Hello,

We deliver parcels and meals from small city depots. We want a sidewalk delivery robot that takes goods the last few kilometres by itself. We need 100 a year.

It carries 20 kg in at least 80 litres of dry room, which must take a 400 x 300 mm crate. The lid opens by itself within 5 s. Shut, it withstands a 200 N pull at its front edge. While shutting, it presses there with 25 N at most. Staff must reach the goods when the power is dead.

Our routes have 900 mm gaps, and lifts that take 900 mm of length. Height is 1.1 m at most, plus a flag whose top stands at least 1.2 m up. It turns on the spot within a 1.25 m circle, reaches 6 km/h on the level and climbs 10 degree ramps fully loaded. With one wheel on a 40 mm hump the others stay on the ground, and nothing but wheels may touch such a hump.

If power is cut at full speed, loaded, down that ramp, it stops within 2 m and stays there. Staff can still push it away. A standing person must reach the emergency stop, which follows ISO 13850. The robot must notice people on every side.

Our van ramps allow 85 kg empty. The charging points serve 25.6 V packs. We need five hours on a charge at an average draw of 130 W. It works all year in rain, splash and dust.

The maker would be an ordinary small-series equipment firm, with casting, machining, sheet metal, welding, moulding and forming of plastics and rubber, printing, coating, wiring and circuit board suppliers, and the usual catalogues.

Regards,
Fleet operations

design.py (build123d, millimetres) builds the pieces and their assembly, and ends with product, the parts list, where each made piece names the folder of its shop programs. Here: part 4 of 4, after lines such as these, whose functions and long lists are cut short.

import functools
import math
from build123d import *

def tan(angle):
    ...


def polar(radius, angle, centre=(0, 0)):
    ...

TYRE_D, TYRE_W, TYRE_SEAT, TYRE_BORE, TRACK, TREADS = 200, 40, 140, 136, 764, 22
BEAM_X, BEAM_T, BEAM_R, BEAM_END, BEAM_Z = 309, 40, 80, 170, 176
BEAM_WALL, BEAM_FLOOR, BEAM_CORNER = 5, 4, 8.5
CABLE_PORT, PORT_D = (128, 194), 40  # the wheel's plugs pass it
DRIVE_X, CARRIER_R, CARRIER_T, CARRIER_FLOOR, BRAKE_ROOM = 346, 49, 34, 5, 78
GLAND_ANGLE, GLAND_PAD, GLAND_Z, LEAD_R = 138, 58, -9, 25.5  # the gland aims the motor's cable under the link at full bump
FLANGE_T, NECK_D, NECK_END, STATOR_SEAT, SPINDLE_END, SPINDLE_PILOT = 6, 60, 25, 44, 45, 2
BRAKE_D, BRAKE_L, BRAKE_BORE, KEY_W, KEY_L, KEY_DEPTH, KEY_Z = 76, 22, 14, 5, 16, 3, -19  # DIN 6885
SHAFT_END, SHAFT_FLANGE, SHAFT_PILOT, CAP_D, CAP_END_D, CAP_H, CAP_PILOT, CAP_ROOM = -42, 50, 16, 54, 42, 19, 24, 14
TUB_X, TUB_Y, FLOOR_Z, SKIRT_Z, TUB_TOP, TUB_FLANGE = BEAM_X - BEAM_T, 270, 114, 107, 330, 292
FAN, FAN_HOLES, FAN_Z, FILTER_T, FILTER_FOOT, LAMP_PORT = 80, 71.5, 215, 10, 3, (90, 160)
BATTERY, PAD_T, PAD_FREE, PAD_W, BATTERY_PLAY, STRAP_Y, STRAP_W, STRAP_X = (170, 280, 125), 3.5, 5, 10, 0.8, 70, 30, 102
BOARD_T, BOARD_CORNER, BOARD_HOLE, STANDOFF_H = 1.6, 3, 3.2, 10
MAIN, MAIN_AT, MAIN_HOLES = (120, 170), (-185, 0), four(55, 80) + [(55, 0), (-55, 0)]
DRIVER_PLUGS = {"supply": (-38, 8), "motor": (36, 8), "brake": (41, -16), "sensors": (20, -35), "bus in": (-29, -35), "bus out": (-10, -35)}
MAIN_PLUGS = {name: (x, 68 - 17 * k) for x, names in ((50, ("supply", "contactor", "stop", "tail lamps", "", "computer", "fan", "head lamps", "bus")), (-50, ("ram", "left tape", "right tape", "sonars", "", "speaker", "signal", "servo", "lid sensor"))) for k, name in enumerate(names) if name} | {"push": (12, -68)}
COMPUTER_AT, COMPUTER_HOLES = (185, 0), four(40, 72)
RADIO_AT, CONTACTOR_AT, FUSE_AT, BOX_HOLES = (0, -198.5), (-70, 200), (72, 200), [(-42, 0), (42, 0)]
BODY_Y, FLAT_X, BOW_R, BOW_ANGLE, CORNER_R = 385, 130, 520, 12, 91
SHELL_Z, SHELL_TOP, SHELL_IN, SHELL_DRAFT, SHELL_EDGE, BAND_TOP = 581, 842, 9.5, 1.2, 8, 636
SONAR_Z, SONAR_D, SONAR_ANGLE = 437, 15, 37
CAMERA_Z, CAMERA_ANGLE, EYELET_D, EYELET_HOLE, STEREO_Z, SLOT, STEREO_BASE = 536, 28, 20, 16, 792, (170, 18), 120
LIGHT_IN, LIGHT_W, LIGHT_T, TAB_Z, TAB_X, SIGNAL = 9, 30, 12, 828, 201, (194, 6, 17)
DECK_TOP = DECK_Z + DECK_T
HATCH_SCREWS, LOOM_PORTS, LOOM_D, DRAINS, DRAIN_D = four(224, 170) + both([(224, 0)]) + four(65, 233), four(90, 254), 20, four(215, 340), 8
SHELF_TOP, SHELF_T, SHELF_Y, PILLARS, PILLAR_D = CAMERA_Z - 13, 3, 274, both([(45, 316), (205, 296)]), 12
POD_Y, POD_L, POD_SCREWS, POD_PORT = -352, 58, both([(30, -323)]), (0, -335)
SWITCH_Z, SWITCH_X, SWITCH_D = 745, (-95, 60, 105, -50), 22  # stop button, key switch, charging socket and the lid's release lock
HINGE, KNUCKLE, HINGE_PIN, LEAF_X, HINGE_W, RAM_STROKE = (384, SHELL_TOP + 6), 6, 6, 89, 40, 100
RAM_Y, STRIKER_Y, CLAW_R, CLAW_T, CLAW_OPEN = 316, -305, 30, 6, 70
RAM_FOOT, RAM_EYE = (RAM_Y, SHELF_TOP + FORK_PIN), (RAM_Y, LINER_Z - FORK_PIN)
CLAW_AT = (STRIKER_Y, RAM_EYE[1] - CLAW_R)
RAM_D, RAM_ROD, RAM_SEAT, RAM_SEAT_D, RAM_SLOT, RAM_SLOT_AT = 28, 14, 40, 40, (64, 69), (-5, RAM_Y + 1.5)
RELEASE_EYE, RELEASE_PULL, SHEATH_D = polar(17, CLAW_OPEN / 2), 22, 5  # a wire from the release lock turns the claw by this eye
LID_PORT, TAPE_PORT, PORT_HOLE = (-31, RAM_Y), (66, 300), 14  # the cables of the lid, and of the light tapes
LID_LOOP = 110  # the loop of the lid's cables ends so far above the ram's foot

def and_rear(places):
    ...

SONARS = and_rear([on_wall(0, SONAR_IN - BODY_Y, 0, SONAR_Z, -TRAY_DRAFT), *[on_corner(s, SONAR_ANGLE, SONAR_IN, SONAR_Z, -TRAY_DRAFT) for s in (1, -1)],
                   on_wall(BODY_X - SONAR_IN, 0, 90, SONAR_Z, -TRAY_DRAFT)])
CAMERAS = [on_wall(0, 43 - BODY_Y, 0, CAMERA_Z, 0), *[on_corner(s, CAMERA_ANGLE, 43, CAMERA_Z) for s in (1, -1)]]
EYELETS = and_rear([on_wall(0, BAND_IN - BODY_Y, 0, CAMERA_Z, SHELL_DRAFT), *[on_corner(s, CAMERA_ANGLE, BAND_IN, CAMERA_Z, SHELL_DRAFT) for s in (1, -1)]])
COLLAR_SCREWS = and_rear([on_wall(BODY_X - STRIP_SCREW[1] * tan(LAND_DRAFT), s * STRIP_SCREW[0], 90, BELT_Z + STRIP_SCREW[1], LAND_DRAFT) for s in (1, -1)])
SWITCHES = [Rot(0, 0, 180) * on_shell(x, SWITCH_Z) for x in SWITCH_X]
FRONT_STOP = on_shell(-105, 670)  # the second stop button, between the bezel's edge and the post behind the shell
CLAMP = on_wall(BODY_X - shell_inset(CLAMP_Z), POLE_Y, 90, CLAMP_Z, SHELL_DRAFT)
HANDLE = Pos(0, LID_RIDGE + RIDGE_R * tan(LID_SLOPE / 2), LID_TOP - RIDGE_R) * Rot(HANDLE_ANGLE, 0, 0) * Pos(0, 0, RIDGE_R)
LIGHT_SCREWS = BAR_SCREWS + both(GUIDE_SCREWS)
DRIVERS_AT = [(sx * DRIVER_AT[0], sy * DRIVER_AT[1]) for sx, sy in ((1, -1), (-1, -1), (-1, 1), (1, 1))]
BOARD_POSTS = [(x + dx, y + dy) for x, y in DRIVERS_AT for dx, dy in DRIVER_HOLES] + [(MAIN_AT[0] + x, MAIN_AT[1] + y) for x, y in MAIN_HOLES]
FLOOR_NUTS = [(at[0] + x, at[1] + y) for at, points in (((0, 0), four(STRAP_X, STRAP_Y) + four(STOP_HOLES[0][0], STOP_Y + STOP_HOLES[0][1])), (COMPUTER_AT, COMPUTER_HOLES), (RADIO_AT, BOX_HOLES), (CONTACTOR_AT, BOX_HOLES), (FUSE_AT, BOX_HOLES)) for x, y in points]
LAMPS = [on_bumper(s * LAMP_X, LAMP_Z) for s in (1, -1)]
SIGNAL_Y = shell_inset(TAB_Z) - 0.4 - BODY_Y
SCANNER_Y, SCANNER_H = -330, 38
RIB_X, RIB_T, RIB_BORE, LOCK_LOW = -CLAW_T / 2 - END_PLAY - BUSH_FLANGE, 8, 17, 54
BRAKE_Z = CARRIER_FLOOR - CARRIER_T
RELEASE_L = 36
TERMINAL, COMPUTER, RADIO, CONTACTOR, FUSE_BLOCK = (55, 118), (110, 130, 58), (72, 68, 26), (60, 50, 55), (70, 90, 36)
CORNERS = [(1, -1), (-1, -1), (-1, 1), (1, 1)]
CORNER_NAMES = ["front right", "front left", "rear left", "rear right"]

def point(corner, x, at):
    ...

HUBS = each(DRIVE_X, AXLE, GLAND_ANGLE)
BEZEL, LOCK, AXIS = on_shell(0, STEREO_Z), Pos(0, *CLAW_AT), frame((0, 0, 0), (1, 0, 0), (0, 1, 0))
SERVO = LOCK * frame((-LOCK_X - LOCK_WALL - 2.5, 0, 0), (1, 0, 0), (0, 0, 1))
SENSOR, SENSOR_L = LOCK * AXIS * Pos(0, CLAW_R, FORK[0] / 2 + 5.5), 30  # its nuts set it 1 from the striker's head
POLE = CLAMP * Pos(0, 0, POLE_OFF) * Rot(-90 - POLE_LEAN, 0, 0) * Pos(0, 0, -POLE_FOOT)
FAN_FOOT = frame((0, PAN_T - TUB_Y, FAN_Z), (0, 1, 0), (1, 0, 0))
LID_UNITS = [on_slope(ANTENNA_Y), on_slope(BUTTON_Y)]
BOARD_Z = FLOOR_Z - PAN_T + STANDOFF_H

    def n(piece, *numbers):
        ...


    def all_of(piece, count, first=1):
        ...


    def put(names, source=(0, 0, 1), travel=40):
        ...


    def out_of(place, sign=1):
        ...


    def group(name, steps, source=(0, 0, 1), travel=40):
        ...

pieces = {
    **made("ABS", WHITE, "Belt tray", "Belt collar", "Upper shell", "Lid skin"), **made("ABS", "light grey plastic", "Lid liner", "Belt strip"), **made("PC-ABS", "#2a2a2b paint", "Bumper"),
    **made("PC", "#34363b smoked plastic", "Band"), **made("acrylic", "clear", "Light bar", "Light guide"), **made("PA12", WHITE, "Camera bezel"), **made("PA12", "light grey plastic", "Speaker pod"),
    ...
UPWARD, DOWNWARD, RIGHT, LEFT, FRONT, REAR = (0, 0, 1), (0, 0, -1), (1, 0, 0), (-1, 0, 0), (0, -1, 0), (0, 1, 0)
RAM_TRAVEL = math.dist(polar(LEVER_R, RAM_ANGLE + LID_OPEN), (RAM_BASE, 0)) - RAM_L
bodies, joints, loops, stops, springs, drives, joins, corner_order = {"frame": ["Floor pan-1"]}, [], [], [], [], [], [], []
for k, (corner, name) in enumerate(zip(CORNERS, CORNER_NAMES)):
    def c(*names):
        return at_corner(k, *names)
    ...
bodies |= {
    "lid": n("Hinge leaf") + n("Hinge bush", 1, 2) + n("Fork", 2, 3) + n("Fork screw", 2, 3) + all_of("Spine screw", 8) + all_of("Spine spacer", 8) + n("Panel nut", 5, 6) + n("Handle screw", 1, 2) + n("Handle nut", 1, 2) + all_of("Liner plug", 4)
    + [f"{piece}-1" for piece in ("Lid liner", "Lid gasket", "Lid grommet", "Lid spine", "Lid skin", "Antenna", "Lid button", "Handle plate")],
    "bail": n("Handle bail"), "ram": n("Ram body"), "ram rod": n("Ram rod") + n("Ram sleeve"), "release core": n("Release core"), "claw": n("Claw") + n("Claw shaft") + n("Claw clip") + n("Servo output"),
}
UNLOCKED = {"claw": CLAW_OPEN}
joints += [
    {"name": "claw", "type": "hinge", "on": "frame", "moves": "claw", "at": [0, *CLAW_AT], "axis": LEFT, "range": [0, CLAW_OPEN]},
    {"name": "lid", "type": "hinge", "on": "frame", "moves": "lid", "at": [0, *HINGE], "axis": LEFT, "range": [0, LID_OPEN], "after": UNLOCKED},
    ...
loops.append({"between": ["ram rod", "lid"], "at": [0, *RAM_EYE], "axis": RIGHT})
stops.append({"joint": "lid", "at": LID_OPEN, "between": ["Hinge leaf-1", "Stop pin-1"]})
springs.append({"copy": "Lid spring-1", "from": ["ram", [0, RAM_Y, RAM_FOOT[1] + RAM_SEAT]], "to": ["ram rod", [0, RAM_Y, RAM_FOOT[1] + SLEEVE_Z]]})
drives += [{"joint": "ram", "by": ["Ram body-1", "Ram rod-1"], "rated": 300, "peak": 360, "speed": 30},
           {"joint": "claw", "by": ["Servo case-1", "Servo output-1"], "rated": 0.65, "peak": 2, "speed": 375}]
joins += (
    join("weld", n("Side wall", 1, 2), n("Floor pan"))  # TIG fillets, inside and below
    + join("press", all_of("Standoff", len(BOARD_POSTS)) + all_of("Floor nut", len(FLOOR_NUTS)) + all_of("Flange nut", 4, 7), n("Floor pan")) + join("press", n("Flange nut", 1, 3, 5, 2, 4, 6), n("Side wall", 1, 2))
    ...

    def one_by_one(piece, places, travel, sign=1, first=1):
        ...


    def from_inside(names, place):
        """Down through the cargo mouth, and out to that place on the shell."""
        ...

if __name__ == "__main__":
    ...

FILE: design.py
    def bumper_steps(k, lamp_name, outward, inward):
        lamps = and_rear(LAMPS)[2 * k:2 * k + 2]
        return group(f"bumper {k + 1}", [
            {"put": n("Bumper", k + 1)}, put(n("Right block", k + 1) + n("Left block", k + 1), inward, 35), put(all_of("Block insert", 4, 4 * k + 1), inward, 12),
            *one_by_one("Lamp seal", lamps, 10, 1, 2 * k + 1), *one_by_one(lamp_name, lamps, 35), *one_by_one("Lamp ring", lamps, 35, -1, 2 * k + 1),
        ], outward, 30) + [put(all_of("Bumper screw", 4, 4 * k + 1), inward, 15)]

    def side_steps(k, outward, inward):
        glands = (1, 4) if k == 0 else (2, 3)
        return [put(n("Gland nut", *glands), outward, 10), put(n("Side beam", k + 1), outward, 30), put(all_of("Beam screw", 8, 8 * k + 1), inward, 20), put(all_of("Cheek dowel", 2, 2 * k + 1), outward, 15),
                put(n("Riser", *glands), outward, 45), put(n("Shock yoke", k + 1), outward, 35), put(n("Cheek", k + 1), outward, 20), put(all_of("Cheek screw", 2, 2 * k + 1), outward, 85),
                put(n("Cheek cap", k + 1), outward, 15), put(n("Cheek cap screw", k + 1), outward, 30)]

    def shelf_steps(k):
        return [{"put": n("Sensor shelf", k + 1)}, put(all_of("Camera", 3, 3 * k + 1)), put(all_of("Camera screw", 6, 6 * k + 1), DOWNWARD, 12)]

    order = [
        {"put": n("Floor pan")}, put(n("Side wall", 1), RIGHT), put(n("Side wall", 2), LEFT),
        put(all_of("Standoff", len(BOARD_POSTS)) + all_of("Floor nut", len(FLOOR_NUTS)) + all_of("Flange nut", 10) + all_of("Floor drain", 4), DOWNWARD, 14), put(n("Wall grommet", 1, 2), FRONT, 10), put(n("Wall grommet", 3, 4), REAR, 10),
        *side_steps(0, RIGHT, LEFT), *side_steps(1, LEFT, RIGHT), *corner_order, put(n("Tub gland", 1, 4), LEFT, 15), put(n("Tub gland", 2, 3), RIGHT, 15),
        put(n("Air filter", 2), REAR), put(all_of("Filter screw", 4), REAR, 25), put(all_of("Filter nut", 4), FRONT, 12), put(n("Air filter", 1), FRONT),
        put(n("Fan"), REAR), put(n("Fan guard"), REAR), put(all_of("Fan screw", 4), FRONT, 50), put(all_of("Fan nut", 4), REAR, 12), *bumper_steps(0, "Head lamp", FRONT, REAR), *bumper_steps(1, "Tail lamp", REAR, FRONT),
        put(all_of("Driver board", 4) + n("Main board"), UPWARD, 20), put(all_of("Board screw", len(BOARD_POSTS)), UPWARD, 10),
        put([f"{piece}-1" for piece in ("Computer", "Radio", "Contactor", "Fuse block", "Battery pad")], UPWARD, 230), put(n("Battery"), UPWARD, 230), put(n("Battery strap", 1, 2) + n("Battery stop", 1, 2), UPWARD, 230),
        put(all_of("Floor screw", len(FLOOR_NUTS)), UPWARD, 15), *group("tray", [{"put": n("Belt tray")}, put(n("Belt strip", 1, 2))]),
        *group("deck", [{"put": n("Deck")}, put(all_of("Hatch nut", len(HATCH_SCREWS)), DOWNWARD, 10), put(n("Hatch seal") + all_of("Hatch spacer", len(HATCH_SCREWS))), put(all_of("Deck grommet", 5) + all_of("Post", 8) + all_of("Pillar", 8), UPWARD, 15),
                        put(all_of("Post screw", 8) + all_of("Pillar screw", 8), DOWNWARD, 25)], UPWARD, 160),
        put(all_of("Deck screw", 10) + all_of("Riser screw", 4), UPWARD, 100), *group("pod", [{"put": n("Speaker pod")}, put(n("Speaker"))], FRONT, 100), put(n("Pod screw", 1, 2), UPWARD, 20),
        *one_by_one("Sonar", SONARS, 22), put(n("Hatch"), UPWARD, 510), put(all_of("Hatch screw", len(HATCH_SCREWS)), UPWARD, 15),
        *group("collar", [{"put": n("Belt collar")}, put(n("Band seal"), UPWARD, 15)], UPWARD, 400), *one_by_one("Collar screw", COLLAR_SCREWS, 12),
        *group("front shelf", [*shelf_steps(0), *group("scanner", [{"put": n("Scanner riser")}, put(n("Riser insert", 1, 2), DOWNWARD, 12)]), put(n("Shelf screw", 1, 2), DOWNWARD, 15)], UPWARD, 320),
        *group("rear shelf", [*shelf_steps(1), put(n("Fork", 1)), put(n("Shelf screw", 3, 4), DOWNWARD, 15)], UPWARD, 320), put(all_of("Pillar screw", 8, 9), UPWARD, 15), put(n("Scanner")), put(n("Scanner screw", 1, 2), UPWARD, 12),
        put(["Ram body-1", "Ram rod-1"]), put(n("Fork screw", 1), RIGHT, 45), put(n("Lid spring"), UPWARD, 220), put(n("Ram sleeve"), UPWARD, 185),  # its skirt is greased
        put(n("Fork", 2)), put(n("Fork screw", 2), RIGHT, 45),  # the maker screws this fork to the lid on the bench, and pins the ram with the lid open
        *group("lock", [
            {"put": n("Top frame")}, put(n("Frame grommet", 1, 2), UPWARD, 10), put(all_of("Hinge nut", 4) + n("Lock housing"), DOWNWARD, 15), put(all_of("Lock screw", 4), DOWNWARD, 15), put(n("Lock bush"), LEFT, 8), put(n("Rib bush"), RIGHT, 12),
            *group("sensor", [{"put": n("Lid sensor")}, put(n("Sensor nut", 2), RIGHT, 20)], RIGHT, 15), put(n("Sensor nut", 1), LEFT, 8),
            *group("striker", [{"put": n("Fork", 3)}, put(n("Fork screw", 3), RIGHT, 45)], UPWARD, 70),  # the maker screws it to the lid, and shuts the lid with the claw open
            {"put": n("Claw"), "path": [[0, 0, 4], [0, 65, 0]]}, put(n("Claw shaft"), LEFT, 80), put(n("Claw clip"), DOWNWARD, 15),
            put(["Servo case-1", "Servo output-1"], LEFT, 25), put(all_of("Servo screw", 4), LEFT, 14),
        ], UPWARD, 120),
        put(all_of("Post screw", 8, 9), UPWARD, 25),
        *group("shell", [{"put": n("Upper shell")}, put(n("Band bond"), DOWNWARD, 70), put(n("Band"), DOWNWARD, 70), *one_by_one("Camera window", EYELETS, 8)], UPWARD, 380),
        put(n("Flag clamp"), out_of(CLAMP)), from_inside(n("Flag plate"), CLAMP), from_inside(n("Clamp screw", 1, 2), CLAMP),
        *[put(n(piece), out_of(place), 45) for piece, place in zip(("Stop button", "Key switch", "Charging socket"), SWITCHES)], put(["Release barrel-1", "Release core-1"], out_of(SWITCHES[3]), 45),
        *[from_inside(n("Panel nut", k + 1), place) for k, place in enumerate(SWITCHES)],
        *group("stereo", [{"put": n("Camera bezel")}, put(n("Stereo camera"), out_of(BEZEL, -1), 15), put(n("Stereo screw", 1, 2), out_of(BEZEL, -1), 12)], out_of(BEZEL), 50),
        put(n("Stop button", 2), out_of(FRONT_STOP), 45), from_inside(n("Panel nut", 7), FRONT_STOP),  # after the bezel, as its head laps over the bezel's edge
        *group("light bar", [{"put": n("Light bar")}, put(n("Signal bar"), DOWNWARD, 25)]), put(n("Light guide", 1, 2)),
        put(all_of("Light sleeve", len(LIGHT_SCREWS)), UPWARD, 20), put(all_of("Light screw", len(LIGHT_SCREWS)), UPWARD, 30), put(n("Light tape", 1, 2)),
        put(n("Cargo tub"), UPWARD, 530), put(all_of("Hinge spacer", 4)), put(n("Hinge block", 1, 2)), put(all_of("Hinge screw", 4), UPWARD, 30), put(n("Stop pin", 1), RIGHT, 55), put(n("Stop pin", 2), LEFT, 55),
        *group("liner", [
            {"put": n("Lid liner")}, put(n("Lid gasket") + all_of("Liner plug", 4), DOWNWARD, 12), put(all_of("Spine spacer", 8)), put(n("Lid spine")), put(n("Lid grommet")),
            *group("leaf", [{"put": n("Hinge leaf")}, put(n("Hinge bush", 1), RIGHT, 12), put(n("Hinge bush", 2), LEFT, 12)], DOWNWARD), put(all_of("Spine screw", 4), UPWARD, 20),
        ]), put(n("Hinge pin", 1), RIGHT, 55), put(n("Hinge pin", 2), LEFT, 55), put(all_of("Spine screw", 4, 5), UPWARD, 20),  # all eight are tightened now, with the striker between the lock's ramps
        *group("lid skin", [{"put": n("Lid skin")}, put(n("Antenna") + n("Lid button"), out_of(LID_UNITS[0]), 20), put(n("Panel nut", 5, 6), out_of(LID_UNITS[0], -1), 15),
                            put(["Handle plate-1", "Handle bail-1"], out_of(HANDLE), 15), put(n("Handle screw", 1, 2), out_of(HANDLE), 15), put(n("Handle nut", 1, 2), out_of(HANDLE, -1), 12)]),
        *group("flag", [{"put": n("Flag pole")}, put(n("Pennant"), out_of(POLE), 250)], out_of(POLE), 100), put(n("Pole screw"), out_of(CLAMP), 24), put(n("Pole nut"), out_of(CLAMP, -1), 8),
    ]

    # ---- Cables
    # Rails:
    #   25.6 V battery rail, 79 A with all drives at their peak: 90 A LiFePO4 pack, 80 A main fuse in the fuse block, 16 mm2 leads.
    #   25.6 V drive rail: battery rail through the 100 A contactor; a 20 A fuse and a twisted pair of 2.5 mm2 to each driver board (6 A rated, 18 A peak in the phases).
    #     The safe rail precharges it through 12 ohm (2.1 A, 44 ms); the contactor closes when the drivers report it full.
    #   25.6 V control rail, 7 A: 10 A fuse, key switch, main board; it feeds the lamps, the fan, the 12 V converter and the safe rail.
    #   25.6 V safe rail, 3.7 A: control rail through the two NC contacts of both stop buttons, in series; it feeds the contactor's coil, the ram's bridge, the servo's converter and,
    #     along the bus cables, all four brakes and the drivers' gate and logic supplies.
    #   25.6 V push rail, 1.7 A: its own 3 A fuse, the key switch held at "push", the bus cables; it lifts the four brakes with no controller, so that a dead robot can be wheeled away.
    #   12 V, 5 A, converter on the main board, loaded with 4.3 A: computer and its USB sensors, router (along its network cable), sonars, light tapes, signal bar and lid sensor.
    #   6 V, 3 A, converter on the main board: servo. 5 V from the computer's USB ports: cameras, scanner, antenna and lid button. Each board makes its own 5 V and 3.3 V.
    #   29.2 V, 10 A charge: socket, 15 A fuse, battery rail; a service pack plugged in here stands in for a flat battery.
    # Each hub motor with its Hall sensors and thermistor, its encoder and its brake: the driver board of that corner (plugs motor, sensors, brake). Their three leads run
    #   unspliced through the carrier's gland and on in one 7 mm sleeve. The plugs go on at the bench, and pass the beam's port and the tub's split gland both ways.
    # Either stop button or the key cuts all six drives and drops the brakes, whatever the controllers do; with a welded contactor the bridges still lose their gate supply.
    # Ram: H-bridge on the main board. Servo, lid sensor, sonar chain, fan, lamps, tapes, signal bar and speaker: the main board's plug of that name. Drivers: CAN, from plug bus.
    # Like plugs with unlike pins are keyed, each to its own socket
    # Cables end at the board under their plug; their ties, and the 120 ohm plug in the last driver's bus out, are left off

    def cable(d, *points, body="frame", bend=4, finish="black rubber"):
        """Straight runs through the points, with bends of so many diameters."""
        points = [Vector(p) for p in points]
        ways = [(b - a).normalized() for a, b in zip(points, points[1:])]
        stations = [(points[0], ways[0])]
        for corner, before, after in zip(points[1:], ways, ways[1:]):
            back = bend * d * tan(before.get_angle(after) / 2)
            stations += [(corner - before * back, before), (corner + after * back, after)]
        stations.append((points[-1], ways[-1]))
        return {"d": d, "finish": finish, "through": [[body, [round(v, 2) for v in at], [round(v, 4) for v in along]] for at, along in stations]}

    def spliced(*runs):
        """One cable of several runs; between them it hangs free."""
        return {**runs[0], "through": [station for run in runs for station in run["through"]]}

    def at(place, x=0, y=0, z=0):
        return (place * Pos(x, y, z)).position

    def over(start, level, end):
        """Up from a plug, across at that height, and on to the end."""
        return [start, (*tuple(start)[:2], level), (*tuple(end)[:2], level), end]

    def driver_plug(k, name):
        return DRIVERS_AT[k][0] + DRIVER_PLUGS[name][0], DRIVERS_AT[k][1] + DRIVER_PLUGS[name][1], BOARD_Z + BOARD_T

    def main_plug(name):
        return MAIN_AT[0] + MAIN_PLUGS[name][0], MAIN_AT[1] + MAIN_PLUGS[name][1], BOARD_Z + BOARD_T

    def on_top(place, size, x, y):
        return place[0] + x, place[1] + y, FLOOR_Z + size[2]

    def fuse(x, y):
        return on_top(FUSE_AT, FUSE_BLOCK, x, y)

    def port(k):
        return on_top(COMPUTER_AT, COMPUTER, -49.5, 12 * k - 54)

    def upstairs(start, level, loom, lane, height):
        """Through one of the lanes of a deck grommet (six round a seventh), and on up to that height."""
        x, y = polar(4.8 * (lane < 6), 60 * lane, LOOM_PORTS[loom])
        return over(start, level, (x, y, height))

    def into(place, back, x=0, lead=30):
        """The last two points of a lead that enters a unit from behind."""
        return at(place, x, 0, -back - lead), at(place, x, 0, -back)

    def lid_lead(d, rise, dy, dx, finish):
        """It hangs in a U of 80 that rolls with the ram's stroke, is tied along the ram's sleeve above the spring, and bends over at the fork's pin: it slides through nothing."""
        x, y, z = LID_PORT[0], RAM_Y + dy, RAM_FOOT[1] + LID_LOOP
        top, far, lane = z + RAM_STROKE / 2 + 30, x - 80, RAM_Y - 34 + dy
        return spliced(cable(d, *rise, (far - 45, lane, rise[-1][2]), (far - 45, lane, top), (far, lane, top), (far, lane, top - 40), finish=finish),
                       cable(d, (x, y, z), (x, y, RAM_EYE[1] - 22), body="ram rod"),
                       cable(d, (x, y, RAM_EYE[1] + 22), (x, y, 900 + dy), (x, -170, 900 + dy), *into(LID_UNITS[0], 14, dx, 24), body="lid"))

    RED, BLUE, RELEASE_Y = "red plastic", "blue plastic", STRIKER_Y + RELEASE_EYE[0]
    cables = []
    for k, (corner, name) in enumerate(zip(CORNERS, CORNER_NAMES)):
        hub, held, plug = HUBS[k], f"{name} carrier", driver_plug(k, "motor")
        split, end = Vector(plug) + (0, 0, 32), GLAND_PAD - 8
        cables += [
            spliced(cable(7, at(hub, end, 0, GLAND_Z), at(hub, GLAND_PAD + 22, 0, GLAND_Z), body=held),
                    cable(7, point(corner, BEAM_X - BEAM_FLOOR, CABLE_PORT), point(corner, 212, CABLE_PORT), (*plug[:2], CABLE_PORT[1]), plug, bend=3.6)),
            spliced(cable(4, at(hub, end + 2, 0, GLAND_Z + 1.5), at(hub, end, 0, GLAND_Z + 1.5), body=held, finish="orange plastic"),
                    cable(4, at(hub, BRAKE_D / 2 + 0.5, 0, -4.9), at(hub, LEAD_R, 0, -4.9), at(hub, LEAD_R, 0, NECK_END + 6), body=held, bend=3.2)),
            cable(2, at(hub, end, 1.5, GLAND_Z - 2), at(hub, BRAKE_D / 2, 1.5, GLAND_Z - 2), body=held, finish=RED),
            cable(1.5, at(hub, end, -1.5, GLAND_Z - 2), at(hub, 43, -1.5, GLAND_Z - 2), at(hub, 43, -1.5, BRAKE_Z - 1.5), at(hub, 7.8, -1.5, BRAKE_Z - 1.5), at(hub, 7.8, -1.5, 4 - CARRIER_T - CAP_ROOM), body=held, bend=3.4, finish=BLUE),
            *[cable(2, *over(Vector(plug) + (dx, -4, 0), split.Z - dx, driver_plug(k, pigtail)), finish=finish) for pigtail, dx, finish in (("brake", 3, RED), ("sensors", -3, BLUE))],
            cable(6, *over(fuse(27 * corner[0], 14 * corner[1] - 10), 258 + 7 * k, driver_plug(k, "supply")), finish=RED),
            cable(4, *over(driver_plug((1, 0, 3)[(0, 3, 2).index(k)], "bus out") if k != 1 else main_plug("bus"), 286, driver_plug(k, "bus in")), finish=BLUE),
        ]
    TERMINAL_Z, SONAR_BACK = FLOOR_Z + PAD_T + BATTERY[2] + 8, 18
    sonar_chain = [SONARS[k] for k in (2, 0, 1, 3, 6, 4, 5, 7)]
    cables += [
        cable(8, *over((*TERMINAL, TERMINAL_Z), 296, fuse(-8, 34)), finish=RED), cable(8, *over((-TERMINAL[0], TERMINAL[1], TERMINAL_Z), 306, fuse(8, -34))),
        *[cable(8, *over(fuse(-26, y), z, on_top(CONTACTOR_AT, CONTACTOR, 15, y / 2)), finish=RED) for y, z in ((34, 215), (-34, 215))],
        cable(3, *over(main_plug("contactor"), 205, on_top(CONTACTOR_AT, CONTACTOR, -18, 0))),
        cable(5, *over(main_plug("computer"), 252, port(4)), finish=RED), cable(5, *over(port(0), 262, on_top(RADIO_AT, RADIO, 20, 15)), finish=BLUE),
        cable(2.5, *over(main_plug("fan"), 275, at(FAN_FOOT, -20, -FAN / 2, 12))),
        # The key switch lies in the control rail, between the fuse block and the main board; the return goes straight back
        cable(4, *over(Vector(main_plug("supply")) - (0, 4, 0), 268, fuse(8, -4))),
        cable(4, *upstairs(fuse(-8, 18), 316, 1, 0, 600), *into(SWITCHES[1], 36, 4), finish=RED), cable(4, *upstairs(main_plug("supply"), 300, 1, 1, 600), *into(SWITCHES[1], 36, -4), finish=RED),
        cable(3, *upstairs(fuse(20, 34), 304, 1, 5, 600), *into(SWITCHES[1], 36, 8), finish=RED), cable(3, *upstairs(main_plug("push"), 292, 1, 6, 600), *into(SWITCHES[1], 36, -8), finish=RED),
        cable(5, *upstairs(fuse(8, -16), 310, 1, 2, 600), *into(SWITCHES[2], 24), finish=RED),
        cable(4, *upstairs(main_plug("stop"), 293, 0, 2, 600), *into(SWITCHES[0], 40), finish="yellow plastic"),
        # The front button's lead shares that plug; the board's tracks join the two buttons in series
        cable(4, *upstairs(Vector(main_plug("stop")) - (0, 4, 0), 280, 2, 5, 570), *into(FRONT_STOP, 40), finish="yellow plastic"),
        cable(4, *upstairs(main_plug("ram"), 286, 1, 3, RAM_FOOT[1] + 30), (-60, RAM_Y, RAM_FOOT[1] + 30), (-RAM_SEAT_D / 2, RAM_Y, RAM_FOOT[1] + 30)),
        cable(3, *upstairs(main_plug("sonars"), 280, 2, 2, SONAR_Z), (-180, -315, SONAR_Z), *into(sonar_chain[0], SONAR_BACK, 0, 22)),
        *[cable(3, at(a, 7.4, 0, -14), at(a, 28, 0, -14), at(b, -28, 0, -14), at(b, -7.4, 0, -14)) for a, b in zip(sonar_chain, sonar_chain[1:])],
        cable(3, *upstairs(main_plug("speaker"), 274, 2, 0, 385), (*POD_PORT, 385), (*POD_PORT, TUB_TOP - 11)),
        cable(2.5, *upstairs(main_plug("signal"), 268, 2, 3, 650), (-110, SIGNAL_Y + 6.4, 720), (-110, SIGNAL_Y + 6.4, 815), (-90, SIGNAL_Y + 6.4, SHELL_TOP - 9)),
        cable(3, *upstairs(main_plug("servo"), 262, 2, 4, 600), (-50, STRIKER_Y, 690), at(SERVO, -30.3, 0, -13.5)),
        cable(3, *upstairs(main_plug("lid sensor"), 304, 3, 2, 600), (85, STRIKER_Y, 700), at(SENSOR, 0, 0, 58.5), at(SENSOR, 0, 0, SENSOR_L)),
        cable(4, *upstairs(port(1), 298, 3, 3, 600), at(BEZEL, 70, -60, -62), at(BEZEL, 70, 0, -62), at(BEZEL, 70, 0, -39), finish=BLUE),
        cable(4, *upstairs(port(2), 310, 3, 0, SHELF_TOP + SCANNER_H + 10), (0, -272, SHELF_TOP + SCANNER_H + 10), (0, SCANNER_Y + 27, SHELF_TOP + SCANNER_H + 10), finish=BLUE),
        lid_lead(4, upstairs(port(9), 316, 0, 0, 555), -2, 0, BLUE), lid_lead(3, upstairs(on_top(RADIO_AT, RADIO, -20, 15), 322, 0, 6, 561), 2, -5, "black rubber"),  # USB and aerial
        # The release's sheath runs round the cargo tub, from the lock's barrel to the lock housing's floor; its wire goes on to the claw's eye
        cable(SHEATH_D, at(SWITCHES[3], 0, 0, -RELEASE_L), (SWITCHES[3].position.X, 282, SWITCH_Z - 2), (280, 282, SWITCH_Z - 2), (280, RELEASE_Y, 660), (0, RELEASE_Y, 660), (0, RELEASE_Y, CLAW_AT[1] - LOCK_LOW + 6), bend=9),
        spliced(cable(1.5, (0, RELEASE_Y, CLAW_AT[1] - LOCK_LOW + 6), (0, RELEASE_Y, CLAW_AT[1] - LOCK_LOW + 12), finish="steel"),
                cable(1.5, (0, RELEASE_Y, CLAW_AT[1] - 12), (0, RELEASE_Y, CLAW_AT[1] + RELEASE_EYE[1] - 7), body="claw")),
        cable(3, *into(LID_UNITS[0], 14, 6, 15)[::-1], *into(LID_UNITS[1], 14, 0, 15), body="lid"),
    ]
    for loom, end, name in ((3, 1, "head lamps"), (0, -1, "tail lamps")):
        lamps, cameras = and_rear(LAMPS)[1 - end:3 - end], and_rear(CAMERAS)[(1 - end) * 3 // 2:][:3]
        for side, lamp_place in zip((end, -end), lamps):
            hole = (side * LAMP_PORT[0], -end * TUB_Y, LAMP_PORT[1])
            cables.append(cable(3, *over(Vector(main_plug(name)) + (0, 2 * side, 0), 248 + side * 2, (hole[0], -end * (TUB_Y - 18), hole[2])), (hole[0], -end * (TUB_Y + 24), hole[2]), *into(lamp_place, 30, 0, 22)))
        for lane, place in enumerate(cameras):
            rise = upstairs(port(3 + lane if end > 0 else 6 + lane), 272 + 6 * lane, loom, (1, 4, 5)[lane] if end > 0 else (1, 3, 4)[lane], CAMERA_Z)
            cables.append(cable(3, *rise, *(into(place, 11, 0, 16) if lane else (at(place, 50 * end, 0, -4), at(place, 13 * end, 0, -4))), finish=BLUE))
    for side, loom, name in ((1, 0, "right tape"), (-1, 1, "left tape")):
        x, y, z = side * TAPE_PORT[0], TAPE_PORT[1], SHELL_TOP + 6
        cables.append(cable(2, *upstairs(main_plug(name), 322, loom, 4 if side < 0 else 5, 560), (x, y, 680), (x, y, z), (side * 170, y, z), (side * 170, BODY_Y - LIGHT_IN - LIGHT_W - 3.7, z), bend=3.5))

    product = {
        "name": "Sidewalk delivery robot", "yearly": 100, "pieces": pieces, "bodies": bodies, "joins": joins, "joints": joints, "loops": loops, "stops": stops, "springs": springs, "drives": drives,
        "bends": [["Pennant-1", f"{piece}-1"] for piece in ("Lid skin", "Lid liner", "Lid gasket")] + [[f"Bump rubber-{k}", f"Damper body-{k}"] for k in range(1, 5)], "cables": cables, "order": order,
        "rolls": {"along": FRONT, "wheels": [[f"{name} wheel", f"Tyre-{k + 1}"] for k, name in enumerate(CORNER_NAMES)]},
        "tools": [{"on": "Cargo tub-1", "at": [0, 0, DECK_TOP + 200], "payload_kg": 20}], "carries": [{"on": ["Cargo tub-1"], "newtons": 200}],
        "show": [{"move": {"roll": 600}, "seconds": 1.6}, {"move": {"front right arm": 10, "front left arm": 10}, "seconds": 0.4}, {"move": {"front right arm": 0, "front left arm": 0, "rear right arm": 10, "rear left arm": 10}, "seconds": 0.4},
                 {"move": {"rear right arm": 0, "rear left arm": 0}, "seconds": 0.3}, {"move": UNLOCKED, "seconds": 0.3}, {"move": {"ram": RAM_TRAVEL}, "seconds": 1.6}, {"move": {"ram": 0}, "seconds": 1.2}, {"move": {"claw": 0}, "seconds": 0.3}],
        "spec": {"size": [TRACK + TYRE_W, None, None], "grams": 70000, "volts": 25.6, "watts": 130, "run_hours": 5},
    }
